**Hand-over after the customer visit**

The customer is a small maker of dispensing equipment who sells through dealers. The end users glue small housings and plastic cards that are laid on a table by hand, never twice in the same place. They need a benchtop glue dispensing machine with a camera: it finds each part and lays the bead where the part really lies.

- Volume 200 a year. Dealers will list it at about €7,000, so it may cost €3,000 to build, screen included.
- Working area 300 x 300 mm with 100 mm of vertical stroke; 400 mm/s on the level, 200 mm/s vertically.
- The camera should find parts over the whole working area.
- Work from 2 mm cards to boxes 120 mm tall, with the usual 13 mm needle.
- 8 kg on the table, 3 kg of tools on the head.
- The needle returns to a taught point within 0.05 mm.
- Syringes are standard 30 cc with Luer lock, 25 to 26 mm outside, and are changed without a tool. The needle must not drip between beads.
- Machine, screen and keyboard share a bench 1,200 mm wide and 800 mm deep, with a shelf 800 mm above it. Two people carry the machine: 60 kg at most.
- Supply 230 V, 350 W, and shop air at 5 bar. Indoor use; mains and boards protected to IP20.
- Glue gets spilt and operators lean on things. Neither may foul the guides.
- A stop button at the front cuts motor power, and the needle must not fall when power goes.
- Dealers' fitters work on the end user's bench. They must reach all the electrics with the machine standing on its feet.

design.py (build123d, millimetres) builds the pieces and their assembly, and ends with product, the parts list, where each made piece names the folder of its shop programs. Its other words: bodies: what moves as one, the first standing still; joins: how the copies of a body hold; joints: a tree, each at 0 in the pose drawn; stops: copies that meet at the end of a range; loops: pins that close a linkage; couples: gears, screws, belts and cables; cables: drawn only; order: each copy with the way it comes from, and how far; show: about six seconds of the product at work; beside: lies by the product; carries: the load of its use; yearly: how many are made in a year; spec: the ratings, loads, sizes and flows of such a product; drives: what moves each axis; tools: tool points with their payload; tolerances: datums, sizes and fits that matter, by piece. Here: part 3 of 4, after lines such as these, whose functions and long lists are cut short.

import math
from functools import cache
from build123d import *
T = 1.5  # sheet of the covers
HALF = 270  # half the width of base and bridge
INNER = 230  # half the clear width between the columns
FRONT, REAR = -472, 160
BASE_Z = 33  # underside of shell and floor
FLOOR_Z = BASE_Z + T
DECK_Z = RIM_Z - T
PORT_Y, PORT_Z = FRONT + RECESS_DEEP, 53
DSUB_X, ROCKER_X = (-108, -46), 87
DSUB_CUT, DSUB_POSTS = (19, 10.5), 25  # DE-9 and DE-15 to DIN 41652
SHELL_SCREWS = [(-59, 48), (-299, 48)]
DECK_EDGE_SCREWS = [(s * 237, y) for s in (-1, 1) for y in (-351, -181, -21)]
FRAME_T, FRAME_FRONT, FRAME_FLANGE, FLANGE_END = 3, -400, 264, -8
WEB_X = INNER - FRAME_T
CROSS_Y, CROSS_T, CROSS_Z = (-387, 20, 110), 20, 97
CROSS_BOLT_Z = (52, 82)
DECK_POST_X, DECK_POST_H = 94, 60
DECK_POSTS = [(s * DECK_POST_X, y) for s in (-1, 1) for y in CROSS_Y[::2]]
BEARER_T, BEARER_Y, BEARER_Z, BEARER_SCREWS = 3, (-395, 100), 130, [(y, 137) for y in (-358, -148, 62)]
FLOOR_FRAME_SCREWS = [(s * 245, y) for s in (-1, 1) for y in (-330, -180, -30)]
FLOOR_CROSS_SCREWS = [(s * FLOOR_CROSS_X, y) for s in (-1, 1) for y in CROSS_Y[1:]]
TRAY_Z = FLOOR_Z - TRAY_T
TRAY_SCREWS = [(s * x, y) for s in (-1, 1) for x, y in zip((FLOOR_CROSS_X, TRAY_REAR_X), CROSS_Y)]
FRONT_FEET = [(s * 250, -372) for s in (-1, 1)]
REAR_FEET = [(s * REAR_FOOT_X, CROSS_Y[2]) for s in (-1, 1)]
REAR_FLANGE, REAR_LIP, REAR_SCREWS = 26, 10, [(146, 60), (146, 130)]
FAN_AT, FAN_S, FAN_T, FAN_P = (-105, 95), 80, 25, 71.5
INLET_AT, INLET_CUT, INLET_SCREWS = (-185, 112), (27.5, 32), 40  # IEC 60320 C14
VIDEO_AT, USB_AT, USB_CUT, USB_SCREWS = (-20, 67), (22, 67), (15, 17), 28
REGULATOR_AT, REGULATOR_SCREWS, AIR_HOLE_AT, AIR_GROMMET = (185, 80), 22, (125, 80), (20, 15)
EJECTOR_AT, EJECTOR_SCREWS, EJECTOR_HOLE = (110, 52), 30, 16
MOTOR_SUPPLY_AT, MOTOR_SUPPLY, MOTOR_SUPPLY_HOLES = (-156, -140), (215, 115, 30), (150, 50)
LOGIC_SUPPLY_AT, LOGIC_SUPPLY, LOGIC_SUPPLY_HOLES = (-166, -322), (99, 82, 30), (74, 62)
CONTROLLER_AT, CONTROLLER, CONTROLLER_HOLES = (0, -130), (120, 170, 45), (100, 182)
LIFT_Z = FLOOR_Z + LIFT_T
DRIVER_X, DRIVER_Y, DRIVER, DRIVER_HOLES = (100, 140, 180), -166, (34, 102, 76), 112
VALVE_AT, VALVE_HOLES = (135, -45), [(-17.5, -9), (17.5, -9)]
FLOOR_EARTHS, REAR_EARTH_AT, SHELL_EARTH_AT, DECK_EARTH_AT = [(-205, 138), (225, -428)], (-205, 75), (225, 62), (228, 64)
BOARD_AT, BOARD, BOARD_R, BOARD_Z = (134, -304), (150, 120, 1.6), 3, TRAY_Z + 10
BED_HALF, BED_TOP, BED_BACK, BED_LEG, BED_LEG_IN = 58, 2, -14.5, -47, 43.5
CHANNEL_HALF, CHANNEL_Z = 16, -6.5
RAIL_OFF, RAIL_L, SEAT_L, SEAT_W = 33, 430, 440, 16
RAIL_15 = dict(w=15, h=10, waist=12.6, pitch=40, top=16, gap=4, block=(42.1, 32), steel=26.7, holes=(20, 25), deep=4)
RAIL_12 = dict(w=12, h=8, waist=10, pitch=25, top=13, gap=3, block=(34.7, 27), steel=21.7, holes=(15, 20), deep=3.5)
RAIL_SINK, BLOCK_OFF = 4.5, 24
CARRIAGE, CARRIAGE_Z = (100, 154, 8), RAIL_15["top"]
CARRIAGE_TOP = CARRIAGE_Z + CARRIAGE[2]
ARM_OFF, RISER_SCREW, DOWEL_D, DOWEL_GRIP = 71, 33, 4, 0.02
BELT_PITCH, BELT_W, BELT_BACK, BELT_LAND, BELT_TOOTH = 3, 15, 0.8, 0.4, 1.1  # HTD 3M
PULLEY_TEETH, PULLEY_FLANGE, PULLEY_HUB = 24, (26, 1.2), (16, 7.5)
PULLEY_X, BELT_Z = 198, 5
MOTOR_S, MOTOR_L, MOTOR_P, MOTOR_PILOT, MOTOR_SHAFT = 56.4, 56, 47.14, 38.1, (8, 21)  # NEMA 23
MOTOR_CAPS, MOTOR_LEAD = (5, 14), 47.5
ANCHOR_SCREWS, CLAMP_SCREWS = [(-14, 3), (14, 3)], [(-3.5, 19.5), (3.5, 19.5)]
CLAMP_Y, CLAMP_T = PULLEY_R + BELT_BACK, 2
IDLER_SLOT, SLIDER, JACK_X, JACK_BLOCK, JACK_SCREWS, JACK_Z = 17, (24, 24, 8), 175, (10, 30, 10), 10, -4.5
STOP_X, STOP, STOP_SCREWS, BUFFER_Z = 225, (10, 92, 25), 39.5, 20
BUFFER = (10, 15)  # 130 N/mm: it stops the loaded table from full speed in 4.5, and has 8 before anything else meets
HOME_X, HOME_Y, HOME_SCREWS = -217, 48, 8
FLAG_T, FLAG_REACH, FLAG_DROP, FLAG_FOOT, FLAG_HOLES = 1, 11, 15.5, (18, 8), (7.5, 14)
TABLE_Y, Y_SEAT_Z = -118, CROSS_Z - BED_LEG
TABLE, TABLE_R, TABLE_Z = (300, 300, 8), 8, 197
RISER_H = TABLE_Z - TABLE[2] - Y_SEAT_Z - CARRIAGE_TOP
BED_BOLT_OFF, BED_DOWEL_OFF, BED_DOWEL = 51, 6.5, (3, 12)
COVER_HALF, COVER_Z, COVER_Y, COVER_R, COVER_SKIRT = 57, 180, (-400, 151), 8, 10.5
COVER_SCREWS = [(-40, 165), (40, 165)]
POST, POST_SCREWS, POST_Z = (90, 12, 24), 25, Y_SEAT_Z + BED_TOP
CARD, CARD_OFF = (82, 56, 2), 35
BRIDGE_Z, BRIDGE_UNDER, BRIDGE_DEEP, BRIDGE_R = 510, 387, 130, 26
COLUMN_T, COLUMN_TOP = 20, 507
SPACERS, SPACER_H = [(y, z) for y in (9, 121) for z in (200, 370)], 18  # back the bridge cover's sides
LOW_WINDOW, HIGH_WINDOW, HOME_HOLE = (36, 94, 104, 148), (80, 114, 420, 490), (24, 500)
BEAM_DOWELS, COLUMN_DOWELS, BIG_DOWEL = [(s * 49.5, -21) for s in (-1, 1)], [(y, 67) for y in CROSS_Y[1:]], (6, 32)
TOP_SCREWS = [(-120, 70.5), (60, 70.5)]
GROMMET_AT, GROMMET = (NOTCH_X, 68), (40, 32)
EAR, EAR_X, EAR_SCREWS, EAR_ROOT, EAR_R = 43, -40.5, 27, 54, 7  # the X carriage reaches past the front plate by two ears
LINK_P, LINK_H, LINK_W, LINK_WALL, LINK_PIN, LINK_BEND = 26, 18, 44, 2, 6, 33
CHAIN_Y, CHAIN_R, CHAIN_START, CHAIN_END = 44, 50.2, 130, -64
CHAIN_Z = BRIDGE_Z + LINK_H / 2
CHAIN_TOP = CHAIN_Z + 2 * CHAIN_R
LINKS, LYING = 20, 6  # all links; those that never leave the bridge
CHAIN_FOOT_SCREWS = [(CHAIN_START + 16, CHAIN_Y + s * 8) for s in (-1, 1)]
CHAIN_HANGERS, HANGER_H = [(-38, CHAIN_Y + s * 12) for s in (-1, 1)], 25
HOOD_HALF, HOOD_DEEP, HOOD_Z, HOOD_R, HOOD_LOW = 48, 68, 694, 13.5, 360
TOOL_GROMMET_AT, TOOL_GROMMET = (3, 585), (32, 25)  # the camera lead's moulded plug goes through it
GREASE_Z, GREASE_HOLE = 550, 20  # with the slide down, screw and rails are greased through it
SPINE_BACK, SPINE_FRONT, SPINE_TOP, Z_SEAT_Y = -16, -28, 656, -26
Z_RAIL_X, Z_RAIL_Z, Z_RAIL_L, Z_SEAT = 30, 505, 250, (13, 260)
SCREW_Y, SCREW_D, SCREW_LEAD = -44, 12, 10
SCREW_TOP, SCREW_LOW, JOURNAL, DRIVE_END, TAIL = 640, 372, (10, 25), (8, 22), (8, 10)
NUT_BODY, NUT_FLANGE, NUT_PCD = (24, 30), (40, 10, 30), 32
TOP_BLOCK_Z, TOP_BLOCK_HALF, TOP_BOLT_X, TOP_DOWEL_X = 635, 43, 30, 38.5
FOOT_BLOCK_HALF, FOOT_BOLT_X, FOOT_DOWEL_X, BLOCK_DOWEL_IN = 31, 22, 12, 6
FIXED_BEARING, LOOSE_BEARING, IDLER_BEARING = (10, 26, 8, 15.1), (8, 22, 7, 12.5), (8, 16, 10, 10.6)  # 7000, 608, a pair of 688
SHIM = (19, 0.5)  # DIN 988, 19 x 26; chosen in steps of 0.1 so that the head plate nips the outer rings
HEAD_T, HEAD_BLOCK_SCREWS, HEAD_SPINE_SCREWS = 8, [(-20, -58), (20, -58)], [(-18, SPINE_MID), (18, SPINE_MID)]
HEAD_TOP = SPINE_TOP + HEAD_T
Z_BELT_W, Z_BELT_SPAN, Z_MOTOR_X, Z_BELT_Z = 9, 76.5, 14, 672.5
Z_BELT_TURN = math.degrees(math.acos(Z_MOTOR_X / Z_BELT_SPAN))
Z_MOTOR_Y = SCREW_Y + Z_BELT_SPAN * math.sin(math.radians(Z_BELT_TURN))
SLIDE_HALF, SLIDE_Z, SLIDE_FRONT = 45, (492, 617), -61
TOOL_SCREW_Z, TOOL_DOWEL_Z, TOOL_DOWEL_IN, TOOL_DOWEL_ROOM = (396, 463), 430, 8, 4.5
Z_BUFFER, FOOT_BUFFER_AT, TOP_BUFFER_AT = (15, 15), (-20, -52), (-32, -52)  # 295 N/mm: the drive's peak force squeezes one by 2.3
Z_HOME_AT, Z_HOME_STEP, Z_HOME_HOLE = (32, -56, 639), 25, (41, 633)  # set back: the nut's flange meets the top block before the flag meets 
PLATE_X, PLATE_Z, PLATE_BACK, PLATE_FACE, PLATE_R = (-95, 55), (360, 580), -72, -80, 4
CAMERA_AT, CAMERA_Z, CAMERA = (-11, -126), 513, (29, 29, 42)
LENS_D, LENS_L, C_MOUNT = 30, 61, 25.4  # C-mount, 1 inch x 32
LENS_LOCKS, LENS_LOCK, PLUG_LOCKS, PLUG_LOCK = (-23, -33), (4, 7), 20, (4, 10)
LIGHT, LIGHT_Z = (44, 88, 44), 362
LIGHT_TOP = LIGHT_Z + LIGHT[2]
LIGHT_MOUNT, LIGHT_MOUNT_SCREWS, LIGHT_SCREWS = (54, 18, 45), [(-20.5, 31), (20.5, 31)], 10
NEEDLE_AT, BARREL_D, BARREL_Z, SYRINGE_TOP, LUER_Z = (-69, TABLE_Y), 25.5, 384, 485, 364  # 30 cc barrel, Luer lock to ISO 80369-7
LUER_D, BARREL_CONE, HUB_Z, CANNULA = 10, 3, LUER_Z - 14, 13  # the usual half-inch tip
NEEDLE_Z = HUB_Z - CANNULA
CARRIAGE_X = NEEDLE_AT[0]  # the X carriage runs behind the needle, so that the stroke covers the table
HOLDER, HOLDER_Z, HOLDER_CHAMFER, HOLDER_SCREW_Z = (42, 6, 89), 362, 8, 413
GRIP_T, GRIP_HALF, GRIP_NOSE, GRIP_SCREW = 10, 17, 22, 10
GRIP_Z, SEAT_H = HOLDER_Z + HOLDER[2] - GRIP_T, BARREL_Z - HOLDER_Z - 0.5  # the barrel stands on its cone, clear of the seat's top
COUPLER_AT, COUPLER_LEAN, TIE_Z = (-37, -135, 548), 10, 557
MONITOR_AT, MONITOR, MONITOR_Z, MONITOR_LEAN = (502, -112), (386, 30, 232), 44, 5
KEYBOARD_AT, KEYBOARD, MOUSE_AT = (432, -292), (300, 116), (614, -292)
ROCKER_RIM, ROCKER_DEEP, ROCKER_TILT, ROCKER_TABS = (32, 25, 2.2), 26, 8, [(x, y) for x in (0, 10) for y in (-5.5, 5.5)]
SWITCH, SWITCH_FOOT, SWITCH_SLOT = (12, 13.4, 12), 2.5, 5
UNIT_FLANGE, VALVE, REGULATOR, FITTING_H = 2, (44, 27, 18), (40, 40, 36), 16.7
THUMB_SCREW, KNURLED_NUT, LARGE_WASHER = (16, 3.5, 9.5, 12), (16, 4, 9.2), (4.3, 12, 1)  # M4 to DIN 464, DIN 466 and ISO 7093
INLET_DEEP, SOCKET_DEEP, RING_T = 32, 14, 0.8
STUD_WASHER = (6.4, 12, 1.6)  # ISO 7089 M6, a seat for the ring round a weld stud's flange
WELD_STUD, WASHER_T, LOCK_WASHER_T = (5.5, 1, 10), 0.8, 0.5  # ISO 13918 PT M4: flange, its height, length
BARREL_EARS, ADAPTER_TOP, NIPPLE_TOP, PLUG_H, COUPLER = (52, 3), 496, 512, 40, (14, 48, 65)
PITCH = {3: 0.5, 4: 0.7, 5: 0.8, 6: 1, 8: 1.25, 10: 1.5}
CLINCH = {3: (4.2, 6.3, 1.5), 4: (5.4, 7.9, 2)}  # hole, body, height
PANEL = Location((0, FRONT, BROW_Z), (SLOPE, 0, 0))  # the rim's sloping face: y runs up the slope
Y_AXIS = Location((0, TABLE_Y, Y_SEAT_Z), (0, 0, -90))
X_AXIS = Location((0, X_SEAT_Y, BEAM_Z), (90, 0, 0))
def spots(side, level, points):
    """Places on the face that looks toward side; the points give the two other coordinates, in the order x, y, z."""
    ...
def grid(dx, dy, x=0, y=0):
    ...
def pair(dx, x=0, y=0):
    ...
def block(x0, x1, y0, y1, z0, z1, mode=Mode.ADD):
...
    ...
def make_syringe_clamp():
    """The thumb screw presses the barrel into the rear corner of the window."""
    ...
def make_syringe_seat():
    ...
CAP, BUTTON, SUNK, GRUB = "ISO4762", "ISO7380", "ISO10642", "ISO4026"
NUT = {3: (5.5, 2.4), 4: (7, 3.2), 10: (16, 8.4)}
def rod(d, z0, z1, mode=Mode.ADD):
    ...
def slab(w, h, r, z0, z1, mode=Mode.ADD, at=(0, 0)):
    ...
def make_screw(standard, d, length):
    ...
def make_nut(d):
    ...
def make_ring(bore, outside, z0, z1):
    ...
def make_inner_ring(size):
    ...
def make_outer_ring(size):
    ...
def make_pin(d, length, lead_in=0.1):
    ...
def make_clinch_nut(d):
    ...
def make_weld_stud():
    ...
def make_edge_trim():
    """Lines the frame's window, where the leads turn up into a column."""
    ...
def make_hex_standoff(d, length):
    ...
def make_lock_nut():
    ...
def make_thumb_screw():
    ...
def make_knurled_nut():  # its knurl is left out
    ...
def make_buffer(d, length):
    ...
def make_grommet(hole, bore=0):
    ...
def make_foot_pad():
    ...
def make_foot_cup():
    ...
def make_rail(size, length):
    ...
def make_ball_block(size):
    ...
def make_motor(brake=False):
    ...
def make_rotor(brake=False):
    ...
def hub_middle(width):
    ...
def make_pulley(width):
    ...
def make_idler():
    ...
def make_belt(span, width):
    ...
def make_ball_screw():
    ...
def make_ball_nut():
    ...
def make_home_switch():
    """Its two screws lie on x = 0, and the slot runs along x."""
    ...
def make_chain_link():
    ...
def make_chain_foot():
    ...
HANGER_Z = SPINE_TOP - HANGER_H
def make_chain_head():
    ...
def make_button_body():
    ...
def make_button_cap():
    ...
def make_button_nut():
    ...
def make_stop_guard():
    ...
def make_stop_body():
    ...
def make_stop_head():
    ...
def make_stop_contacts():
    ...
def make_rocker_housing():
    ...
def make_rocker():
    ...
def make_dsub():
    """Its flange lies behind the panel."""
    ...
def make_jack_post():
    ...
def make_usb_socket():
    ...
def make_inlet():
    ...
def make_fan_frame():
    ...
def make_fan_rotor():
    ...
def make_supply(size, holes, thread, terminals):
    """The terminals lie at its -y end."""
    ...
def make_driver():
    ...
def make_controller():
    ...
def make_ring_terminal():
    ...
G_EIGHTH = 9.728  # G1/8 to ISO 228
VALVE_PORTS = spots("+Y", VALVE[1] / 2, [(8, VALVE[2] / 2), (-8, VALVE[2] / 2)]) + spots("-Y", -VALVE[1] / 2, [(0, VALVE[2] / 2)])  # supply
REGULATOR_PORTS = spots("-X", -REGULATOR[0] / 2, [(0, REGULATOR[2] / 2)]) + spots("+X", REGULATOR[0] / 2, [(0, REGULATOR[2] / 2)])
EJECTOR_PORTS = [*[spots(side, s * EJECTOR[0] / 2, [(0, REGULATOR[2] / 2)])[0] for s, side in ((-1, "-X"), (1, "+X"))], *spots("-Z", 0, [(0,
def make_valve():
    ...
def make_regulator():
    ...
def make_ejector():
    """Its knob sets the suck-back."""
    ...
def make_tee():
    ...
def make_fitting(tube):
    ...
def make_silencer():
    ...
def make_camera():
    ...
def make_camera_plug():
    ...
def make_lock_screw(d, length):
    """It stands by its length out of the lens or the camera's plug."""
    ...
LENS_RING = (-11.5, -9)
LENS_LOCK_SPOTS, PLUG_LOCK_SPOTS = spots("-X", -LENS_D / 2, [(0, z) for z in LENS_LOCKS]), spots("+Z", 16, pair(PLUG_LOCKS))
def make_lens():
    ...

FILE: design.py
def make_light():
    w, deep, h = LIGHT
    with BuildPart() as light:
        Box(*LIGHT, align=(Align.CENTER, Align.MAX, Align.MIN))
        chamfer(light.edges().filter_by(Axis.Z), 1)
        drill(spots("+Z", h, [(0, CAMERA_AT[1] - PLATE_FACE)]), LENS_D, h)
        drill(spots("+Z", h, [(x - CAMERA_AT[0], y - PLATE_FACE) for x, y in LIGHT_SPOTS]), 3, 5)
        drill(spots("-Y", -deep, [(0, h - 6)]), 4, 7)
    return light.part


def make_barrel():
    r, (ears, thick) = BARREL_D / 2, BARREL_EARS
    with BuildPart() as barrel:
        add(turned((1, LUER_Z - 2), (2, LUER_Z - 2), (2.2, LUER_Z + 7), (4, LUER_Z + 7), (4, LUER_Z), (LUER_D / 2, LUER_Z), (LUER_D / 2, BARREL_Z - BARREL_CONE),
                   (LUER_D / 2 + BARREL_CONE, BARREL_Z), (r, BARREL_Z), (r, SYRINGE_TOP), (r - T, SYRINGE_TOP), (r - T, BARREL_Z + 4), (1, BARREL_Z - 2)))
        with BuildSketch(Plane.XY.offset(SYRINGE_TOP - thick)):
            SlotOverall(ears, BARREL_D + 2)
            Circle(r - T, mode=Mode.SUBTRACT)
        extrude(amount=thick)
    return barrel.part


def make_piston():
    r, z = BARREL_D / 2 - T, GRIP_Z - 10
    with BuildPart() as piston:
        add(turned((0, z - 6), (r, z), (r, z + 18), (r - 1, z + 18), (r - 1, z + 1), (0, z - 4)))
    return piston.part


def make_adapter():
    ears, thick = BARREL_EARS
    with BuildPart() as adapter:
        slab(ears + 4, 16, 3, SYRINGE_TOP - thick - 2, SYRINGE_TOP + 5)
        rod(ears + 0.4, SYRINGE_TOP - thick, SYRINGE_TOP, Mode.SUBTRACT)
        rod(ears - 8, SYRINGE_TOP - thick - 2, SYRINGE_TOP - thick, Mode.SUBTRACT)
        add(turned((0, SYRINGE_TOP), (15, SYRINGE_TOP), (15, SYRINGE_TOP + 5), (5, ADAPTER_TOP), (3.5, ADAPTER_TOP + 6), (5, ADAPTER_TOP + 8), (4, NIPPLE_TOP), (0, NIPPLE_TOP)))
        rod(BARREL_D - 2 * T, SYRINGE_TOP - 10, SYRINGE_TOP)
        rod(2.5, SYRINGE_TOP - 10, NIPPLE_TOP, Mode.SUBTRACT)
    return adapter.part


def make_needle():
    with BuildPart() as needle:
        add(turned((0.25, NEEDLE_Z), (0.4, NEEDLE_Z), (0.4, HUB_Z), (1.5, HUB_Z), (3, LUER_Z - 6), (3, LUER_Z + 3), (4, LUER_Z + 3), (4, LUER_Z + 4),
                   (2.14, LUER_Z + 4), (2, LUER_Z - 2), (0.25, LUER_Z - 8)))
    return needle.part


def make_coupler():
    d, body, whole = COUPLER
    with BuildPart() as coupler:
        add(turned((1.25, 0), (4, 0), (d / 2 - 1, 5), (d / 2 - 1, 28), (d / 2, 28), (d / 2, body), (4, body), (4, whole - 7), (5.5, whole - 7), (5.5, whole - 3), (3, whole), (1.25, whole)))
    return coupler.part


COUPLER_ON = Location(COUPLER_AT, (0, COUPLER_LEAN, 0))


def make_cable_tie():
    with BuildSketch() as held:
        with Locations(CAMERA_AT):
            RectangleRounded(24, 10, 3)
        with Locations((COUPLER_AT[0] + (TIE_Z + 1 - COUPLER_AT[2]) * math.tan(math.radians(COUPLER_LEAN)), COUPLER_AT[1])):
            Circle(COUPLER[0] / 2 - 1)
        make_hull()
    with BuildPart() as tie:
        with BuildSketch(Plane.XY.offset(TIE_Z)):
            offset(held.sketch, 1)
            add(held.sketch, mode=Mode.SUBTRACT)
        extrude(amount=2.5)
        add(COUPLER_ON * make_coupler(), mode=Mode.SUBTRACT)
    return tie.part


# ---------------------------------------------------------------- bought: what stands beside the machine, and the work
BEZEL = (12, 18)  # sides and top; bottom
SCREEN_Y, SCREEN_LAP, SCREEN_ROOM = (1.5, 3), 3, 1.5  # the panel lies behind the bezel's lip


def screen_block(margin, y0, y1, mode=Mode.ADD):
    w, _, h = MONITOR
    block(BEZEL[0] - w / 2 - margin, w / 2 - BEZEL[0] + margin, y0, y1, BEZEL[1] - margin, h - BEZEL[0] + margin, mode)


def make_monitor():
    w, deep, h = MONITOR
    with BuildPart() as monitor:
        with BuildSketch(Plane.XZ):
            RectangleRounded(w, h, 4, align=(Align.CENTER, Align.MIN))
        extrude(amount=-BEZEL[0])
        with BuildSketch(across(BEZEL[0])):
            with Locations((0, 15)):
                RectangleRounded(w - 90, h - 50, 25, align=(Align.CENTER, Align.MIN))
        extrude(amount=BEZEL[0] - deep)
        fillet(monitor.faces().sort_by(Axis.Y)[-1].edges(), 12)
        screen_block(0, 0, SCREEN_Y[0], Mode.SUBTRACT)
        screen_block(SCREEN_LAP + SCREEN_ROOM, *SCREEN_Y, Mode.SUBTRACT)
    return monitor.part


def make_screen():
    with BuildPart() as screen:
        screen_block(SCREEN_LAP, *SCREEN_Y)
    return screen.part


MONITOR_LEANS = Location((0, 0, MONITOR_Z), (-MONITOR_LEAN, 0, 0))


def make_monitor_stand():
    with BuildPart() as stand:
        with BuildSketch():
            with Locations((0, 20)):
                Ellipse(95, 70)
        extrude(amount=12)
        fillet(stand.edges().sort_by(Axis.Z)[-1], 6)
        block(-28, 28, MONITOR[1], MONITOR[1] + 28, 12, MONITOR_Z + 80)
        add(MONITOR_LEANS * make_monitor(), mode=Mode.SUBTRACT)
    return stand.part


def make_keyboard():
    (w, deep), pitch = KEYBOARD, 18
    with BuildPart() as keyboard:
        slab(w, deep, 6, 0, 14)
        fillet(keyboard.edges().group_by(Axis.Z)[-1], 2)
        with BuildSketch(Plane.XY.offset(14)):
            with GridLocations(pitch, pitch, 16, 6):
                Rectangle(pitch - 3, pitch - 3)
            with Locations((-pitch, -2.5 * pitch)):
                Rectangle(6 * pitch - 3, pitch - 3)
        extrude(amount=5)
    return keyboard.part


def make_mouse():
    with BuildPart() as mouse:
        for z, w, length in ((0, 26, 46), (8, 29, 50), (20, 25, 42), (29, 10, 18)):
            with BuildSketch(Plane.XY.offset(z)):
                Ellipse(w, length)
        loft()
        with Locations((0, 27, 20)):
            Cylinder(9, 6, rotation=(0, 90, 0))
    return mouse.part


def make_card():
    with BuildPart() as card:
        slab(*CARD[:2], 2, 0, CARD[2])
    return card.part


# ---------------------------------------------------------------- drag chain
def chain_turns(x):
    """The angle at the first pin of each link, with the carriage at x."""
    def along(s, bend):
        lower = CHAIN_START - bend
        turn = min(max(s - lower, 0) / CHAIN_R, math.pi)
        return CHAIN_START - min(s, lower) - CHAIN_R * math.sin(turn) + max(s - lower - math.pi * CHAIN_R, 0), CHAIN_R * (1 - math.cos(turn))

    bend = (CHAIN_START + CHAIN_END + x + math.pi * CHAIN_R - LINKS * LINK_P) / 2
    for _ in range(6):
        pins, s = [along(0, bend)], 0
        for _ in range(LINKS):
            s += LINK_P
            for _ in range(8):
                s += LINK_P - math.dist(along(s, bend), pins[-1])
            pins.append(along(s, bend))
        bend += (CHAIN_END + x - pins[-1][0]) / 2
    headings = [math.degrees(math.atan2(abs(b[1] - a[1]), b[0] - a[0])) for a, b in zip(pins, pins[1:])]
    return [a - b for a, b in zip([180, *headings], headings)]


TURNS = chain_turns(0)
CHAIN = [Location((CHAIN_START, CHAIN_Y, CHAIN_Z), (0, 180, 0))]
for turn in TURNS[1:]:
    CHAIN.append(CHAIN[-1] * Pos(LINK_P, 0, 0) * Rot(0, turn, 0))
SWINGING = range(LYING + 1, LINKS + 1)


# ---------------------------------------------------------------- where the copies stand
def at(z, points):
    return spots("+Z", z, points)


def within(frames, places):
    return [frame * place for frame in frames for place in places]


AXES = (Y_AXIS, X_AXIS)
CARRIAGES = (Y_AXIS, X_AXIS * Pos(CARRIAGE_X, 0, 0))
FLIP = Rot(180, 0, 0)
HERE = [Location()]
MOTORS = within(AXES, at(BED_BACK, [(-PULLEY_X, 0)]))
PULLEYS = within(AXES, at(BELT_Z, [(-PULLEY_X, 0)]))
IDLERS = within(AXES, at(0, [(PULLEY_X, 0)]))
FLAG = Plane((-CARRIAGE[0] / 2, HOME_Y, FLAG_SPOTS[0][1]), (0, 0, -1), (-1, 0, 0)).location
HOME_SWITCHES = within(AXES, [Pos(HOME_X, HOME_Y, BED_TOP)]) + [Pos(*Z_HOME_AT) * FLIP]
FLAGS = within(CARRIAGES, [FLAG]) + [Pos(Z_RAIL_X, Z_HOME_AT[1], SLIDE_Z[1])]
RISERS = within([Y_AXIS, Y_AXIS * Rot(0, 0, 180)], [Pos(0, ARM_OFF, CARRIAGE_TOP)])
ARMS = within([X_AXIS], at(CARRIAGE_TOP, [(0, -ARM_OFF), (0, ARM_OFF)]))
Z_MOTOR = Pos(Z_MOTOR_X, Z_MOTOR_Y, SPINE_TOP)
Z_MOTOR_TURN = Rot(0, 0, Z_BELT_TURN + 180 / PULLEY_TEETH)
Z_SCREW = Location((0, SCREW_Y, 0), (0, 0, Z_BELT_TURN))
Z_PULLEYS = [Pos(Z_MOTOR_X, Z_MOTOR_Y, Z_BELT_Z) * Z_MOTOR_TURN, Z_SCREW * Pos(0, 0, Z_BELT_Z) * FLIP]
FIXED_BEARINGS = [Pos(0, SCREW_Y, SCREW_TOP + k * FIXED_BEARING[2]) for k in (0, 1)]
TAIL_BEARING = [Pos(0, SCREW_Y, SCREW_LOW - LOOSE_BEARING[2])]
PUSH_BUTTONS, STOP_BUTTON = BUTTONS[:3] + BUTTONS[4:], BUTTONS[3]
ROCKER = spots("-Y", PORT_Y, [(ROCKER_X, PORT_Z)])[0]
DSUBS = spots("-Y", PORT_Y, [(x, PORT_Z) for x in DSUB_X])
VIDEO, USB, INLET, REGULATOR_ON, EJECTOR_ON, AIR_HOLE = [
    Plane((x, REAR, z), (-1, 0, 0), (0, 1, 0)).location for x, z in (VIDEO_AT, USB_AT, INLET_AT, REGULATOR_AT, EJECTOR_AT, AIR_HOLE_AT)]
FAN = spots("-Y", REAR - T, [FAN_AT])[0]
VALVE_ON = Pos(*VALVE_AT, FLOOR_Z)
CLINCHED_STUDS = at(FLOOR_Z, FLOOR_EARTHS[:1]) + spots("-Y", REAR - T, [REAR_EARTH_AT]) + at(FLOOR_Z, FLOOR_EARTHS[1:])
WELDED_STUDS = spots("+Y", FRONT + T, [SHELL_EARTH_AT]) + [PANEL * Pos(*DECK_EARTH_AT, -2 * T) * FLIP]
EARTH_SEATS, RING_TURNS = CLINCHED_STUDS + within(WELDED_STUDS, [Pos(0, 0, STUD_WASHER[2])]), [(0, 30, -30), (0, -30), (180, 210), (180,), (180,)]
RING_TERMINALS = [stud * Location((0, 0, k * RING_T), (0, 0, turn)) for stud, turns in zip(EARTH_SEATS, RING_TURNS) for k, turn in enumerate(turns)]
EARTH_WASHERS = [stud * Pos(0, 0, len(turns) * RING_T) for stud, turns in zip(EARTH_SEATS, RING_TURNS)]
SYRINGE = [Pos(*NEEDLE_AT)]
CAMERA_ON = Pos(*CAMERA_AT, CAMERA_Z)
CAMERA_PLUG = CAMERA_ON * Pos(0, 0, CAMERA[2])
FEET = FRONT_FEET + REAR_FEET
LIP_IN = HALF - 2 * T


def upright(x, z):
    """A rail or ball block of the Z axis."""
    return Plane((x, Z_SEAT_Y, z), (0, 0, 1), (0, -1, 0)).location


def set_screws(pulleys, width):
    """One on the shaft's flat, one on its round."""
    z, r = hub_middle(width), PULLEY_HUB[0] / 2
    return within(pulleys, spots("+X", r - 0.5, [(0, z)]) + spots("+Y", r, [(0, z)]))


def sides(x, points):
    return spots("-X", -x, points) + spots("+X", x, points)


PLACES = {
    "Cross member": [Pos(0, y, FLOOR_Z) for y in CROSS_Y],
    "Clinch nut M3": spots("-Z", TRAY_Z, UNIT_SPOTS + VALVE_SPOTS + PLATE_SPOTS),
    "Plate nut": spots("-Z", FLOOR_Z, CONTROLLER_SPOTS),
    "Clinch nut M4": spots("+X", -LIP_IN, SHELL_SCREWS) + spots("-X", LIP_IN, SHELL_SCREWS),
    "Board standoff": at(TRAY_Z, BOARD_SPOTS),
    "Earth stud": within(CLINCHED_STUDS, [Pos(0, 0, -T)]),
    "Weld stud": WELDED_STUDS,
    "Stud washer": WELDED_STUDS,
    "Ring terminal": RING_TERMINALS,
    "Earth washer": EARTH_WASHERS,
    "Earth nut": within(EARTH_WASHERS, [Pos(0, 0, LOCK_WASHER_T)]),
    "Foot pad": at(0, FEET),
    "Foot cup": at(0, FEET),
    "Foot nut": at(BASE_Z - NUT[10][1], FEET) + at(FLOOR_Z + FRAME_T, FRONT_FEET),
    "Motor supply": at(LIFT_Z, [MOTOR_SUPPLY_AT]),
    "Supply washer": spots("-Z", FLOOR_Z, MOTOR_SUPPLY_SPOTS),
    "Logic supply": [Location((*LOGIC_SUPPLY_AT, LIFT_Z), (0, 0, 180))],
    "Controller": at(LIFT_Z, [CONTROLLER_AT]),
    "Stepper driver": at(FLOOR_Z, [(x, DRIVER_Y) for x in DRIVER_X]),
    "Interface board": at(BOARD_Z, [BOARD_AT]),
    "Solenoid valve": [VALVE_ON],
    "Ejector": [EJECTOR_ON],
    "Silencer": [EJECTOR_ON * EJECTOR_PORTS[1]],
    "Fitting 4": [VALVE_ON * VALVE_PORTS[2]],
    "Fitting 6": [*within([VALVE_ON], VALVE_PORTS[:2]), REGULATOR_ON * REGULATOR_PORTS[1], *within([EJECTOR_ON], EJECTOR_PORTS[::2])],
    "Tee fitting": [REGULATOR_ON * REGULATOR_PORTS[0]],
    "Regulator": [REGULATOR_ON],
    "Mains inlet": [INLET],
    "Inlet nut": within([INLET], spots("-Z", -T, pair(INLET_SCREWS))),
    "Video socket": [VIDEO],
    "USB socket": [USB],
    "Fan frame": [FAN],
    "Fan rotor": [FAN],
    "Fan nut": within([FAN], at(4, grid(FAN_P, FAN_P))),
    "Small grommet": [AIR_HOLE],
    "Hood grommet": spots("+X", HOOD_HALF, [TOOL_GROMMET_AT]),
    "Bridge grommet": at(BRIDGE_Z, [GROMMET_AT]),
    "Grease plug": spots("-Y", -HOOD_DEEP, [(0, GREASE_Z)]),

    "Deck standoff": at(CROSS_Z, DECK_POSTS),
    "Deck bearer": [Pos(-BED_HALF - BEARER_T, 0, 0), Pos(BED_HALF, 0, 0)],
    "Cover post": [Pos(0, y, POST_Z) for y in POST_Y],
    "Button body": PUSH_BUTTONS,
    "Green button": PUSH_BUTTONS[::3],
    "Blue button": PUSH_BUTTONS[1:2],
    "Yellow button": PUSH_BUTTONS[2:3],
    "Button nut": within(PUSH_BUTTONS, [Pos(0, 0, -T)]),
    "Stop guard": [STOP_BUTTON],
    "Stop body": [STOP_BUTTON],
    "Stop head": [STOP_BUTTON],
    "Stop nut": [STOP_BUTTON * Pos(0, 0, -T)],
    "Stop contacts": [STOP_BUTTON],
    "Mains switch": [ROCKER],
    "Mains rocker": [ROCKER * Location((0, 0, ROCKER_RIM[2] / 2), (0, ROCKER_TILT, 0))],
    "Serial socket": DSUBS,
    "Jack post": within([*DSUBS, VIDEO], at(0, pair(DSUB_POSTS))),
    "Y bed": [Y_AXIS],
    "Bed dowel": within([Y_AXIS], spots("-Z", BED_LEG + BED_DOWEL[1] / 2, BED_DOWELS)),
    "Beam": [X_AXIS],
    "Rail 15": within(AXES, at(0, [(0, -RAIL_OFF), (0, RAIL_OFF)])),
    "Ball block 15": within(CARRIAGES, at(0, BLOCK_SPOTS)),
    "Stepper motor": MOTORS,
    "Stepper rotor": MOTORS,
    "Pulley": PULLEYS,
    "Idler": within(IDLERS, [Pos(0, 0, BELT_Z)]),
    "Idler inner ring": IDLERS,
    "Idler outer ring": IDLERS,
    "Idler pin": within(IDLERS, [Pos(0, 0, CHANNEL_Z)]),
    "Idler slider": within(IDLERS, [Pos(0, 0, BED_BACK)]),
    "Jack block": within(AXES, [Pos(JACK_X, 0, BED_BACK)]),
    "Belt": within(AXES, [Pos(0, 0, BELT_Z)]),
    "Belt anchor": list(CARRIAGES),
    "Belt clamp": within(CARRIAGES, spots("-Y", CLAMP_Y + CLAMP_T, [(0, BELT_Z)])),
    "Carriage": CARRIAGES[:1],
    "X carriage": CARRIAGES[1:],
    "End stop": within(AXES, at(BED_TOP, pair(2 * STOP_X))),
    "Buffer": within(AXES, spots("+X", STOP[0] / 2 - STOP_X, [(0, BUFFER_Z)]) + spots("-X", STOP_X - STOP[0] / 2, [(0, BUFFER_Z)])),
    "Z buffer": at(SCREW_LOW, [FOOT_BUFFER_AT]) + spots("-Z", TOP_BLOCK_Z, [TOP_BUFFER_AT]),
    "Home switch": HOME_SWITCHES,
    "Flag": FLAGS,
    "Table riser": RISERS,
    "Riser dowel": within(RISERS, [Pos(0, 0, -CARRIAGE[2])]),
    "Table": [Pos(0, TABLE_Y, TABLE_Z)],
    "Card": at(TABLE_Z, [(0, TABLE_Y + s * CARD_OFF) for s in (-1, 1)]),
    "Right column": [Pos(INNER, 0, 0)],
    "Left column": [Pos(-INNER, 0, 0)],
    "Edge trim": sides(WEB_X, [(sum(LOW_WINDOW[:2]) / 2, sum(LOW_WINDOW[2:]) / 2)]),
    "Cover spacer": sides(INNER + COLUMN_T, SPACERS),
    "Column dowel": sides(INNER + COLUMN_T - BIG_DOWEL[1], COLUMN_DOWELS + BEAM_DOWEL_SPOTS),
    "Carriage arm": ARMS,
    "Arm dowel": within(ARMS, spots("-Z", 8, [(EAR_X, 0)]) + at(ARM_H - 8, [(0, 0)])),
    "Block dowel": spots("+Y", SPINE_FRONT - BLOCK_DOWEL_IN, FOOT_DOWELS + TOP_DOWELS),
    "Tool dowel": spots("-Y", PLATE_BACK + TOOL_DOWEL_IN, TOOL_DOWELS),
    "Rail 12": [upright(s * Z_RAIL_X, Z_RAIL_Z) for s in (-1, 1)],
    "Ball block 12": [upright(x, z) for x, z in Z_BLOCK_SPOTS],
    "Ball screw": [Z_SCREW],
    "Ball nut": [Pos(0, SCREW_Y, SLIDE_Z[1])],
    "Lock nut": [Pos(0, SCREW_Y, SPINE_TOP)],
    "Bearing shim": [Pos(0, SCREW_Y, SCREW_TOP - SHIM[1])],
    "Thrust inner ring": FIXED_BEARINGS,
    "Thrust outer ring": FIXED_BEARINGS,
    "Tail inner ring": TAIL_BEARING,
    "Tail outer ring": TAIL_BEARING,
    "Brake motor": [Z_MOTOR],
    "Brake motor rotor": [Z_MOTOR * Z_MOTOR_TURN],
    "Z motor washer": at(HEAD_TOP, Z_MOTOR_SPOTS),
    "Z motor nut": at(HEAD_TOP + WASHER_T, Z_MOTOR_SPOTS),
    "Z pulley": Z_PULLEYS,
    "Z belt": [Z_SCREW * Pos(Z_BELT_SPAN / 2, 0, Z_BELT_Z)],
    "Chain link": CHAIN,
    "Chain foot": [Pos(CHAIN_START, CHAIN_Y, CHAIN_Z)],
    "Chain head": [Pos(CHAIN_END, CHAIN_Y, CHAIN_TOP)],
    "Chain hanger": spots("-Z", SPINE_TOP, CHAIN_HANGERS),
    "Camera mount": [Pos(CAMERA_AT[0], PLATE_FACE, CAMERA_Z)],
    "Camera": [CAMERA_ON],
    "Camera plug": [CAMERA_PLUG],
    "Plug lock screw": within([CAMERA_PLUG], PLUG_LOCK_SPOTS),
    "Lens": [CAMERA_ON],
    "Lens ring": [CAMERA_ON],
    "Lens lock screw": within([CAMERA_ON], LENS_LOCK_SPOTS),
    "Light mount": [Pos(CAMERA_AT[0], PLATE_FACE, LIGHT_TOP)],
    "Coaxial light": [Pos(CAMERA_AT[0], PLATE_FACE, LIGHT_Z)],
    "Syringe holder": [Pos(NEEDLE_AT[0], PLATE_FACE, HOLDER_Z)],
    "Holder washer": spots("+Y", PLATE_BACK, HOLDER_SPOTS),
    "Holder nut": spots("+Y", PLATE_BACK + LARGE_WASHER[2], HOLDER_SPOTS),
    "Syringe seat": [Pos(*NEEDLE_AT, HOLDER_Z)],
    "Syringe clamp": [Pos(*NEEDLE_AT, GRIP_Z)],
    "Thumb screw": spots("-Y", NEEDLE_AT[1] - BARREL_D / 2 - THUMB_SCREW[3], [(NEEDLE_AT[0], GRIP_Z + GRIP_T / 2)]),
    "Syringe barrel": SYRINGE,
    "Syringe piston": SYRINGE,
    "Syringe adapter": SYRINGE,
    "Needle": SYRINGE,
    "Air coupler": [COUPLER_ON],
    "Monitor": [Pos(*MONITOR_AT) * MONITOR_LEANS],
    "Monitor screen": [Pos(*MONITOR_AT) * MONITOR_LEANS],
    "Monitor stand": [Pos(*MONITOR_AT)],
    "Keyboard": [Pos(*KEYBOARD_AT)],
    "Mouse": [Pos(*MOUSE_AT)],
}

# name: standard, thread, length, places. Every screw and nut of a drive, guide or moving link goes in with medium threadlocker.
SCREWS = {
    "Frame bolt": (CAP, 8, 20, sides(INNER, [(CROSS_Y[0], z) for z in CROSS_BOLT_Z])),
    "Floor screw": (BUTTON, 3, 5, spots("-Z", BASE_Z, FLOOR_FRAME_SCREWS)),
    "Floor rear screw": (BUTTON, 4, 8, spots("-Z", BASE_Z, FLOOR_CROSS_SCREWS)),
    "Tray screw": (BUTTON, 4, 10, spots("-Z", TRAY_Z, TRAY_SCREWS)),
    "Motor supply screw": (BUTTON, 4, 8, spots("-Z", FLOOR_Z - WASHER_T, MOTOR_SUPPLY_SPOTS)),
    "Logic supply screw": (BUTTON, 3, 6, spots("-Z", FLOOR_Z, LOGIC_SUPPLY_SPOTS)),
    "Controller screw": (BUTTON, 3, 8, at(LIFT_Z + UNIT_FLANGE, CONTROLLER_SPOTS)),
    "Plate screw": (BUTTON, 3, 8, at(LIFT_Z, PLATE_SPOTS)),
    "Unit screw": (BUTTON, 3, 8, at(FLOOR_Z + UNIT_FLANGE, UNIT_SPOTS)),
    "Board screw": (BUTTON, 3, 6, at(BOARD_Z + BOARD[2], BOARD_SPOTS)),
    "Valve screw": (CAP, 3, 25, at(FLOOR_Z + VALVE[2], VALVE_SPOTS)),
    "Bed bolt": (CAP, 5, 50, within([Y_AXIS], at(BED_TOP - 9, BED_BOLTS))),
    "Rail screw": (CAP, 3, 12, within(AXES, at(RAIL_15["h"] - RAIL_SINK, RAIL_SPOTS))),
    "Motor screw": (CAP, 4, 12, within(MOTORS, spots("-Z", -MOTOR_CAPS[0], grid(MOTOR_P, MOTOR_P)))),
    "Pulley set screw": (GRUB, 4, 4, set_screws(PULLEYS, BELT_W)),
    "Idler cap screw": (BUTTON, 5, 6, within(IDLERS, [Pos(0, 0, IDLER_BEARING[2])])),
    "Idler bolt": (CAP, 5, 25, within(IDLERS, [Pos(0, 0, BED_BACK - SLIDER[2]) * FLIP])),
    "Jack block screw": (CAP, 4, 16, within(AXES, spots("-Z", BED_BACK - JACK_BLOCK[2], JACK_SPOTS))),
    "Jack screw": (CAP, 4, 20, within(AXES, spots("-X", PULLEY_X - SLIDER[0] / 2 - 20, [(0, BED_BACK + JACK_Z)]))),
    "Belt clamp screw": (BUTTON, 3, 12, within(CARRIAGES, spots("+Y", CLAMP_Y + CLAMP_T, CLAMP_SCREWS))),
    "Anchor screw": (CAP, 4, 12, within(CARRIAGES, at(CARRIAGE_TOP - 4.5, ANCHOR_SCREWS))),
    "Block screw": (CAP, 3, 8, within(CARRIAGES, at(CARRIAGE_TOP - 3.5, BLOCK_SCREW_SPOTS))),
    "End stop screw": (CAP, 4, 25, within(AXES, spots("-Z", BED_BACK, STOP_SPOTS))),
    "Switch screw": (BUTTON, 3, 8, within(HOME_SWITCHES, at(SWITCH_FOOT, [(0, s * HOME_SCREWS / 2) for s in (-1, 1)]))),
    "Flag screw": (BUTTON, 3, 6, within(FLAGS, at(FLAG_T, [(0, y - FLAG_T / 2) for y in FLAG_HOLES]))),
    "Riser screw": (CAP, 4, 20, within(RISERS, at(RISER_H - 8, pair(2 * RISER_SCREW)))),
    "Table screw": (SUNK, 4, 16, within(PLACES["Table"], at(0, TABLE_SPOTS))),
    "Column bolt": (CAP, 8, 40, sides(INNER + COLUMN_T, COLUMN_BOLTS)),
    "Beam bolt": (CAP, 6, 30, sides(INNER + COLUMN_T, BEAM_BOLT_SPOTS)),
    "Deck screw": (BUTTON, 3, 5, at(DECK_Z, DECK_EDGE_SCREWS)),
    "Deck post screw": (BUTTON, 4, 8, at(DECK_Z, DECK_POSTS)),
    "Bearer screw": (BUTTON, 4, 10, sides(BED_HALF + BEARER_T, BEARER_SCREWS)),
    "Post screw": (CAP, 4, 25, within([Y_AXIS], spots("-Z", BED_BACK, POST_SPOTS))),
    "Y cover screw": (BUTTON, 3, 8, spots("-Y", COVER_Y[0], COVER_SCREWS) + spots("+Y", COVER_Y[1], COVER_SCREWS)),
    "Shell screw": (BUTTON, 4, 6, sides(HALF, SHELL_SCREWS)),
    "Front plate screw": (BUTTON, 4, 8, spots("-Y", 0, FRONT_SPOTS)),
    "Back plate screw": (BUTTON, 4, 8, spots("+Y", BRIDGE_DEEP, BACK_SPOTS)),
    "Cover top screw": (BUTTON, 3, 6, at(BRIDGE_Z, TOP_SCREWS)),
    "Cover toe screw": (BUTTON, 4, 8, spots("-Z", BASE_Z, COVER_FOOT_SPOTS)),
    "Rear panel screw": (BUTTON, 3, 5, sides(INNER + T, REAR_SCREWS)),
    "Fan screw": (BUTTON, 4, 10, spots("+Y", REAR, grid(FAN_P, FAN_P, *FAN_AT))),
    "Inlet screw": (SUNK, 3, 8, within([INLET], at(3, pair(INLET_SCREWS)))),
    "USB screw": (BUTTON, 3, 6, within([USB], at(0, pair(USB_SCREWS)))),
    "Regulator screw": (BUTTON, 4, 8, spots("-Y", REAR - T, pair(REGULATOR_SCREWS, *REGULATOR_AT))),
    "Ejector screw": (BUTTON, 4, 8, spots("-Y", REAR - T, pair(EJECTOR_SCREWS, *EJECTOR_AT))),
    "Chain foot screw": (BUTTON, 3, 8, at(BRIDGE_Z + LINK_WALL, CHAIN_FOOT_SCREWS)),
    "Chain head screw": (BUTTON, 3, 8, spots("-Z", HANGER_Z - LINK_WALL, CHAIN_HANGERS)),
    "Arm screw": (CAP, 5, 20, within(ARMS, spots("-Z", -CARRIAGE[2], pair(EAR_SCREWS, EAR_X)))),
    "Spine screw": (SUNK, 5, 25, spots("-Y", SPINE_FRONT, SPINE_SPOTS)),
    "Z rail screw": (CAP, 3, 10, spots("-Y", Z_SEAT_Y - RAIL_12["h"] + RAIL_SINK, Z_RAIL_SPOTS)),
    "Bearing block bolt": (CAP, 5, 20, spots("+Y", SPINE_BACK, FOOT_BOLTS + TOP_BOLTS)),
    "Head plate screw": (BUTTON, 4, 16, at(HEAD_TOP, HEAD_BLOCK_SCREWS + HEAD_SPINE_SCREWS)),
    "Z motor screw": (CAP, 4, 20, spots("-Z", SPINE_TOP - MOTOR_CAPS[0], Z_MOTOR_SPOTS)),
    "Z set screw": (GRUB, 4, 4, set_screws(Z_PULLEYS, Z_BELT_W)),
    "Hood screw": (BUTTON, 3, 6, spots("-Y", -HOOD_DEEP, HOOD_SPOTS) + sides(HOOD_HALF, CHEEK_SPOTS)),
    "Hood back screw": (BUTTON, 3, 6, spots("+Y", HOOD_DEEP, HOOD_BACK_SPOTS)),
    "Slide screw": (CAP, 3, 25, spots("-Y", SLIDE_FRONT, SLIDE_SPOTS)),
    "Ball nut screw": (CAP, 4, 16, at(SLIDE_Z[1] + NUT_FLANGE[1] - 4.5, NUT_SPOTS)),
    "Tool plate screw": (SUNK, 5, 16, spots("-Y", PLATE_FACE, TOOL_SPOTS)),
    "Camera mount screw": (SUNK, 4, 16, spots("+Y", PLATE_BACK, CAMERA_MOUNT_SPOTS)),
    "Camera screw": (CAP, 3, 20, spots("+Y", CAMERA_BACK + 16.5, CAMERA_SPOTS)),
    "Light mount screw": (CAP, 4, 20, spots("-Y", PLATE_FACE - LIGHT_MOUNT[1] + 5, LIGHT_MOUNT_SPOTS)),
    "Light screw": (CAP, 3, 30, at(LIGHT_TOP + 26, LIGHT_SPOTS)),
    "Light lid screw": (BUTTON, 4, 6, spots("-Y", PLATE_FACE - LIGHT[1], [(CAMERA_AT[0], LIGHT_TOP - 6)])),
    "Holder screw": (SUNK, 4, 25, spots("-Y", HOLDER_FACE, HOLDER_SPOTS)),
    "Grip screw": (SUNK, 3, 12, spots("+Y", PLATE_FACE, GRIP_SPOTS)),
}
PLACES.update({name: row[3] for name, row in SCREWS.items()})


def placed(name, piece):
    return [place * piece for place in PLACES[name]]


def screws(name):
    return placed(name, make_screw(*SCREWS[name][:3]))


if __name__ == "__main__":
    assembly = Compound(children=[
        make_skirt(),  # Skirt-1
        make_rim(),  # Rim-1
        make_port_panel(),  # Port panel-1
        make_deck(),  # Deck-1
        make_y_cover(),  # Y cover-1
        make_rear_panel(),  # Rear panel-1
        make_floor(),  # Floor-1
        make_tray(),  # Tray-1
        make_supply_plate(),  # Supply plate-1
        make_controller_plate(),  # Controller plate-1
        make_right_frame(),  # Right frame-1
        make_left_frame(),  # Left frame-1
        make_front_plate(),  # Front plate-1
        make_back_plate(),  # Back plate-1
        make_bridge_cover(),  # Bridge cover-1
        make_z_spine(),  # Z spine-1
        make_top_block(),  # Top block-1
        make_foot_block(),  # Foot block-1
        make_head_plate(),  # Head plate-1
        make_z_slide(),  # Z slide-1
        make_hood(),  # Hood-1
        make_left_cheek(),  # Left cheek-1
        make_right_cheek(),  # Right cheek-1
        make_hood_back(),  # Hood back-1
        make_tool_plate(),  # Tool plate-1
        make_cable_tie(),  # Cable tie-1
        *placed("Cross member", make_cross_member()),  # Cross member
        *placed("Clinch nut M3", make_clinch_nut(3)),  # Clinch nut M3
        *placed("Plate nut", make_clinch_nut(3)),  # Plate nut
        *placed("Clinch nut M4", make_clinch_nut(4)),  # Clinch nut M4
        *placed("Board standoff", make_ring(3, CLINCH[3][0], 0, BOARD_Z - TRAY_Z)),  # Board standoff
        *placed("Earth stud", make_pin(4, 16, 0)),  # Earth stud
        *placed("Weld stud", make_weld_stud()),  # Weld stud
        *placed("Stud washer", make_ring(*STUD_WASHER[:2], 0, STUD_WASHER[2])),  # Stud washer
        *placed("Ring terminal", make_ring_terminal()),  # Ring terminal
        *placed("Earth washer", make_ring(4.3, 8, 0, LOCK_WASHER_T)),  # Earth washer
        *placed("Earth nut", make_nut(4)),  # Earth nut
        *placed("Foot pad", make_foot_pad()),  # Foot pad
        *placed("Foot cup", make_foot_cup()),  # Foot cup
        *placed("Foot nut", make_nut(10)),  # Foot nut
        *placed("Motor supply", make_supply(MOTOR_SUPPLY, MOTOR_SUPPLY_HOLES, 4, 9)),  # Motor supply
        *placed("Supply washer", make_ring(4.3, 9, 0, WASHER_T)),  # Supply washer
        *placed("Logic supply", make_supply(LOGIC_SUPPLY, LOGIC_SUPPLY_HOLES, 3, 5)),  # Logic supply
        *placed("Controller", make_controller()),  # Controller
        *placed("Stepper driver", make_driver()),  # Stepper driver
        *placed("Interface board", make_board()),  # Interface board
        *placed("Solenoid valve", make_valve()),  # Solenoid valve
        *placed("Ejector", make_ejector()),  # Ejector
        *placed("Silencer", make_silencer()),  # Silencer
        *placed("Fitting 4", make_fitting(4)),  # Fitting 4
        *placed("Fitting 6", make_fitting(6)),  # Fitting 6
        *placed("Tee fitting", make_tee()),  # Tee fitting
        *placed("Regulator", make_regulator()),  # Regulator
        *placed("Mains inlet", make_inlet()),  # Mains inlet
        *placed("Inlet nut", make_nut(3)),  # Inlet nut
        *placed("Video socket", make_dsub()),  # Video socket
        *placed("USB socket", make_usb_socket()),  # USB socket
        *placed("Fan frame", make_fan_frame()),  # Fan frame
        *placed("Fan rotor", make_fan_rotor()),  # Fan rotor
        *placed("Fan nut", make_nut(4)),  # Fan nut
        *placed("Small grommet", make_grommet(*AIR_GROMMET)),  # Small grommet
        *placed("Hood grommet", make_grommet(*TOOL_GROMMET)),  # Hood grommet
        *placed("Bridge grommet", make_grommet(*GROMMET)),  # Bridge grommet
        *placed("Grease plug", make_grommet(GREASE_HOLE)),  # Grease plug
        *placed("Deck standoff", make_hex_standoff(4, DECK_POST_H)),  # Deck standoff
        *placed("Deck bearer", make_deck_bearer()),  # Deck bearer
        *placed("Cover post", make_cover_post()),  # Cover post
        *placed("Button body", make_button_body()),  # Button body
        *placed("Green button", make_button_cap()),  # Green button
        *placed("Blue button", make_button_cap()),  # Blue button
        *placed("Yellow button", make_button_cap()),  # Yellow button
        *placed("Button nut", make_button_nut()),  # Button nut
        *placed("Stop guard", make_stop_guard()),  # Stop guard
        *placed("Stop body", make_stop_body()),  # Stop body
        *placed("Stop head", make_stop_head()),  # Stop head
        *placed("Stop nut", make_button_nut()),  # Stop nut
        *placed("Stop contacts", make_stop_contacts()),  # Stop contacts
        *placed("Mains switch", make_rocker_housing()),  # Mains switch
        *placed("Mains rocker", make_rocker()),  # Mains rocker
        *placed("Serial socket", make_dsub()),  # Serial socket
        *placed("Jack post", make_jack_post()),  # Jack post
        *placed("Y bed", make_y_bed()),  # Y bed
        *placed("Bed dowel", make_pin(*BED_DOWEL)),  # Bed dowel
        *placed("Beam", make_beam()),  # Beam
        *placed("Rail 15", make_rail(RAIL_15, RAIL_L)),  # Rail 15
        *placed("Ball block 15", make_ball_block(RAIL_15)),  # Ball block 15
        *placed("Stepper motor", make_motor()),  # Stepper motor
        *placed("Stepper rotor", make_rotor()),  # Stepper rotor
        *placed("Pulley", make_pulley(BELT_W)),  # Pulley
        *placed("Idler", make_idler()),  # Idler
        *placed("Idler inner ring", make_inner_ring(IDLER_BEARING)),  # Idler inner ring
        *placed("Idler outer ring", make_outer_ring(IDLER_BEARING)),  # Idler outer ring
        *placed("Idler pin", make_idler_pin()),  # Idler pin
        *placed("Idler slider", make_idler_slider()),  # Idler slider
        *placed("Jack block", make_jack_block()),  # Jack block
        *placed("Belt", make_belt(2 * PULLEY_X, BELT_W)),  # Belt
        *placed("Belt anchor", make_belt_anchor()),  # Belt anchor
        *placed("Belt clamp", make_belt_clamp()),  # Belt clamp
        *placed("Carriage", make_carriage()),  # Carriage
        *placed("X carriage", make_x_carriage()),  # X carriage
        *placed("End stop", make_end_stop()),  # End stop
        *placed("Buffer", make_buffer(*BUFFER)),  # Buffer
        *placed("Z buffer", make_buffer(*Z_BUFFER)),  # Z buffer
        *placed("Home switch", make_home_switch()),  # Home switch
        *placed("Flag", make_flag()),  # Flag
        *placed("Table riser", make_table_riser()),  # Table riser
        *placed("Riser dowel", make_pin(DOWEL_D, 16)),  # Riser dowel
        *placed("Table", make_table()),  # Table
        *placed("Card", make_card()),  # Card
        *placed("Right column", make_right_column()),  # Right column
        *placed("Left column", make_left_column()),  # Left column
        *placed("Edge trim", make_edge_trim()),  # Edge trim
        *placed("Cover spacer", make_hex_standoff(4, SPACER_H)),  # Cover spacer
        *placed("Column dowel", make_pin(*BIG_DOWEL)),  # Column dowel
        *placed("Carriage arm", make_carriage_arm()),  # Carriage arm
        *placed("Arm dowel", make_pin(DOWEL_D, 16)),  # Arm dowel
        *placed("Block dowel", make_pin(DOWEL_D, 16)),  # Block dowel
        *placed("Tool dowel", make_pin(DOWEL_D, 12)),  # Tool dowel
        *placed("Rail 12", make_rail(RAIL_12, Z_RAIL_L)),  # Rail 12
        *placed("Ball block 12", make_ball_block(RAIL_12)),  # Ball block 12
        *placed("Ball screw", make_ball_screw()),  # Ball screw
        *placed("Ball nut", make_ball_nut()),  # Ball nut
        *placed("Lock nut", make_lock_nut()),  # Lock nut
        *placed("Bearing shim", make_ring(SHIM[0], FIXED_BEARING[1] - 0.1, 0, SHIM[1])),  # Bearing shim
        *placed("Thrust inner ring", make_inner_ring(FIXED_BEARING)),  # Thrust inner ring
        *placed("Thrust outer ring", make_outer_ring(FIXED_BEARING)),  # Thrust outer ring
        *placed("Tail inner ring", make_inner_ring(LOOSE_BEARING)),  # Tail inner ring
        *placed("Tail outer ring", make_outer_ring(LOOSE_BEARING)),  # Tail outer ring
        *placed("Brake motor", make_motor(brake=True)),  # Brake motor
        *placed("Brake motor rotor", make_rotor(brake=True)),  # Brake motor rotor
        *placed("Z motor washer", make_ring(4.3, 9, 0, WASHER_T)),  # Z motor washer
        *placed("Z motor nut", make_nut(4)),  # Z motor nut
        *placed("Z pulley", make_pulley(Z_BELT_W)),  # Z pulley
        *placed("Z belt", make_belt(Z_BELT_SPAN, Z_BELT_W)),  # Z belt
        *placed("Chain link", make_chain_link()),  # Chain link
        *placed("Chain foot", make_chain_foot()),  # Chain foot
        *placed("Chain head", make_chain_head()),  # Chain head
        *placed("Chain hanger", make_hex_standoff(3, HANGER_H)),  # Chain hanger
        *placed("Camera mount", make_camera_mount()),  # Camera mount
        *placed("Camera", make_camera()),  # Camera
        *placed("Camera plug", make_camera_plug()),  # Camera plug

        *placed("Plug lock screw", make_lock_screw(*PLUG_LOCK)),  # Plug lock screw
        *placed("Lens", make_lens()),  # Lens
        *placed("Lens ring", make_ring(LENS_D - 2, LENS_D + 1, *LENS_RING)),  # Lens ring
        *placed("Lens lock screw", make_lock_screw(*LENS_LOCK)),  # Lens lock screw
        *placed("Light mount", make_light_mount()),  # Light mount
        *placed("Coaxial light", make_light()),  # Coaxial light
        *placed("Syringe holder", make_syringe_holder()),  # Syringe holder
        *placed("Holder washer", make_ring(*LARGE_WASHER[:2], 0, LARGE_WASHER[2])),  # Holder washer
        *placed("Holder nut", make_knurled_nut()),  # Holder nut
        *placed("Syringe seat", make_syringe_seat()),  # Syringe seat
        *placed("Syringe clamp", make_syringe_clamp()),  # Syringe clamp
        *placed("Thumb screw", make_thumb_screw()),  # Thumb screw
        *placed("Syringe barrel", make_barrel()),  # Syringe barrel
        *placed("Syringe piston", make_piston()),  # Syringe piston
        *placed("Syringe adapter", make_adapter()),  # Syringe adapter
        *placed("Needle", make_needle()),  # Needle
        *placed("Air coupler", make_coupler()),  # Air coupler
        *placed("Monitor", make_monitor()),  # Monitor
        *placed("Monitor screen", make_screen()),  # Monitor screen
        *placed("Monitor stand", make_monitor_stand()),  # Monitor stand
        *placed("Keyboard", make_keyboard()),  # Keyboard
        *placed("Mouse", make_mouse()),  # Mouse
        *screws("Frame bolt"),  # Frame bolt
        *screws("Floor screw"),  # Floor screw
        *screws("Floor rear screw"),  # Floor rear screw
        *screws("Tray screw"),  # Tray screw
        *screws("Motor supply screw"),  # Motor supply screw
        *screws("Logic supply screw"),  # Logic supply screw
        *screws("Controller screw"),  # Controller screw
        *screws("Plate screw"),  # Plate screw
        *screws("Unit screw"),  # Unit screw
        *screws("Board screw"),  # Board screw
        *screws("Valve screw"),  # Valve screw
        *screws("Bed bolt"),  # Bed bolt
        *screws("Rail screw"),  # Rail screw
        *screws("Motor screw"),  # Motor screw
        *screws("Pulley set screw"),  # Pulley set screw
        *screws("Idler cap screw"),  # Idler cap screw
        *screws("Idler bolt"),  # Idler bolt
        *screws("Jack block screw"),  # Jack block screw
        *screws("Jack screw"),  # Jack screw
        *screws("Belt clamp screw"),  # Belt clamp screw
        *screws("Anchor screw"),  # Anchor screw
        *screws("Block screw"),  # Block screw
        *screws("End stop screw"),  # End stop screw
        *screws("Switch screw"),  # Switch screw
        *screws("Flag screw"),  # Flag screw
        *screws("Riser screw"),  # Riser screw
        *screws("Table screw"),  # Table screw
        *screws("Column bolt"),  # Column bolt
        *screws("Beam bolt"),  # Beam bolt
        *screws("Deck screw"),  # Deck screw
        *screws("Deck post screw"),  # Deck post screw
        *screws("Bearer screw"),  # Bearer screw
        *screws("Post screw"),  # Post screw
        *screws("Y cover screw"),  # Y cover screw
        *screws("Shell screw"),  # Shell screw
        *screws("Front plate screw"),  # Front plate screw
        *screws("Back plate screw"),  # Back plate screw
        *screws("Cover top screw"),  # Cover top screw
        *screws("Cover toe screw"),  # Cover toe screw
        *screws("Rear panel screw"),  # Rear panel screw
        *screws("Fan screw"),  # Fan screw
        *screws("Inlet screw"),  # Inlet screw
        *screws("USB screw"),  # USB screw
        *screws("Regulator screw"),  # Regulator screw
        *screws("Ejector screw"),  # Ejector screw
        *screws("Chain foot screw"),  # Chain foot screw
        *screws("Chain head screw"),  # Chain head screw
        *screws("Arm screw"),  # Arm screw
        *screws("Spine screw"),  # Spine screw
        *screws("Z rail screw"),  # Z rail screw
        *screws("Bearing block bolt"),  # Bearing block bolt
        *screws("Head plate screw"),  # Head plate screw
        *screws("Z motor screw"),  # Z motor screw
        *screws("Z set screw"),  # Z set screw
        *screws("Hood screw"),  # Hood screw
        *screws("Hood back screw"),  # Hood back screw
        *screws("Slide screw"),  # Slide screw
        *screws("Ball nut screw"),  # Ball nut screw
        *screws("Tool plate screw"),  # Tool plate screw
        *screws("Camera mount screw"),  # Camera mount screw
        *screws("Camera screw"),  # Camera screw
        *screws("Light mount screw"),  # Light mount screw
        *screws("Light screw"),  # Light screw
        *screws("Light lid screw"),  # Light lid screw
        *screws("Holder screw"),  # Holder screw
        *screws("Grip screw"),  # Grip screw
    ])


# ---------------------------------------------------------------- the product
STEEL, ALUMINIUM, LIGHT_SHEET = "steel DC01", "aluminium 6061-T6", "aluminium 5052-H32"
WHITE, NAVY, GREY, BLACK, BRIGHT = "#e9e7e0 paint", "#222b40 paint", "#8f9093 paint", "#1c1e22 anodised", "aluminium"


def made(material, finish, *names):
    return {name: {"folder": name.lower().replace(" ", "_"), "material": material, "finish": finish} for name in names}


def bought(what, material, finish, grams, threads=()):
    return {"bought": what, "material": material, "finish": finish, "grams": grams, **({"threads": list(threads)} if threads else {})}


def xyz(point):
    return [round(v, 3) for v in point]


def thread(places, d, depth, pitch=None, male=False):
    return [{"male": male, "d": d, "pitch": pitch or PITCH[d], "from": xyz(p.position), "to": xyz((p * Pos(0, 0, -depth)).position)} for p in places]


def each(*names):
    return [f"{name}-{k + 1}" for name in names for k in range(len(PLACES.get(name, HERE)))]


def nth(name, *numbers):
    return [f"{name}-{k}" for k in numbers]


def share(axis, *names):
    """The copies that belong to one axis: 0 is Y, 1 is X, 2 is Z."""
    copies = []
    for name in names:
        count = len(PLACES[name]) // (3 if name in ("Home switch", "Switch screw", "Flag", "Flag screw") else 2)
        copies += each(name)[axis * count:(axis + 1) * count]
    return copies


def way(frame, *local):
    return xyz((frame * Pos(*local)).position - frame.position)


def outward(copy):
    name, number = copy.rsplit("-", 1)
    return way(PLACES[name][int(number) - 1], 0, 0, 1)


def put(copies, side, travel=150):
    return [{"put": copies, "from": side, "travel": travel}]


def fit(copies, travel=60, sign=1):
    """Screws and the like go in along their own axes."""
    sides = dict.fromkeys(tuple(outward(copy)) for copy in copies)
    return [{"put": [c for c in copies if tuple(outward(c)) == side], "from": [sign * v for v in side], "travel": travel} for side in sides]


def first(*copies):
    return [{"put": list(copies)}]


def group(name, steps, side, travel=150):
    return [{"group": name, "steps": steps}, *put([f"@{name}"], side, travel)]


ABOVE, BELOW, AHEAD, BEHIND, LEFT, RIGHT = [0, 0, 1], [0, 0, -1], [0, -1, 0], [0, 1, 0], [-1, 0, 0], [1, 0, 0]

RAIL_15_UNIT, RAIL_12_UNIT = "profile rail and carriage miniature 15, rail 430 long with two blocks", "profile rail and carriage miniature 12, rail 250 long with two blocks"
MOTOR_UNIT = "NEMA stepper motor 23, 56 x 56, D shaft 8, 1.2 N m, 2.8 A"
BRAKE_MOTOR_UNIT = MOTOR_UNIT + ", with spring-applied brake 0.5 N m, 24 V 6 W"
SCREW_UNIT = "ball screw and nut 12 x 10, thread 268 long, C7, with lock nut"
BUTTON_UNIT = "push button 22 mm with coloured cap, momentary, 1 NO, 5 A"
STOP_UNIT = "emergency stop button 22 mm, twist release, 2 NC"
ROCKER_UNIT = "mains rocker switch, red lamp, 2-pole, 16 A 250 V, for a cut-out of 30.2 x 22.2"
FAN_UNIT = "axial fan 80 x 80 x 25, 24 V 2.4 W, 64 m3/h"
FOOT_UNIT = "levelling foot M10 x 28, steel cup 76 with polyurethane pad"
CHAIN_UNIT = "drag chain 14 x 32, pitch 26, bend radius 50, with end brackets for cable ties"
CAMERA_UNIT = "USB 3 industrial camera 5 megapixels, 29 x 29 x 42, C-mount, 5 V 2.5 W, with locking lead"
LENS_UNIT = "C-mount lens 35 mm"
MONITOR_UNIT = "LCD monitor 17 inch with stand"
SYRINGE_UNIT = "dispensing syringe 30 cc with piston, Luer lock"
IDLER_UNIT = "toothed idler pulley HTD 3M, 24 teeth, for a belt 15 wide, with two sealed ball bearings of bore 8"
THRUST_UNIT = "angular contact ball bearing 7000, 10 x 26 x 8"
BARREL_THREAD = thread(HERE, 22, 16, 1, male=True)
BARREL_NUT = thread(HERE, 22, 3, 1)
AIR_THREAD = thread(HERE, G_EIGHTH, 6, 0.907, male=True)
DSUB_THREADS = thread(at(-T, pair(DSUB_POSTS)), 3, 3)


def hex_standoff(d, length, grams):
    threads = thread(HERE, d, 2 * d, male=True) + thread([Pos(0, 0, length)], d, 2.5 * d)
    return bought(f"male-female hexagon standoff M{d} x {length} + {2 * d}", "brass", "nickel", grams, threads)


PIECES = {
    **made(STEEL, WHITE, "Skirt", "Rim", "Port panel", "Rear panel"),
    **made(STEEL, NAVY, "Deck", "Y cover", "Front plate", "Hood", "Left cheek", "Right cheek", "Hood back"),
    **made(LIGHT_SHEET, NAVY, "Back plate"),
    **made(LIGHT_SHEET, GREY, "Bridge cover"),
    **made(LIGHT_SHEET, BRIGHT, "Tray", "Supply plate", "Controller plate", "Deck bearer"),
    **made(STEEL, "zinc steel", "Floor", "Right frame", "Left frame", "Belt clamp", "Flag"),
    **made("aluminium 6063-T6", BRIGHT, "Y bed", "Beam"),
    **made(ALUMINIUM, WHITE, "Right column", "Left column"),
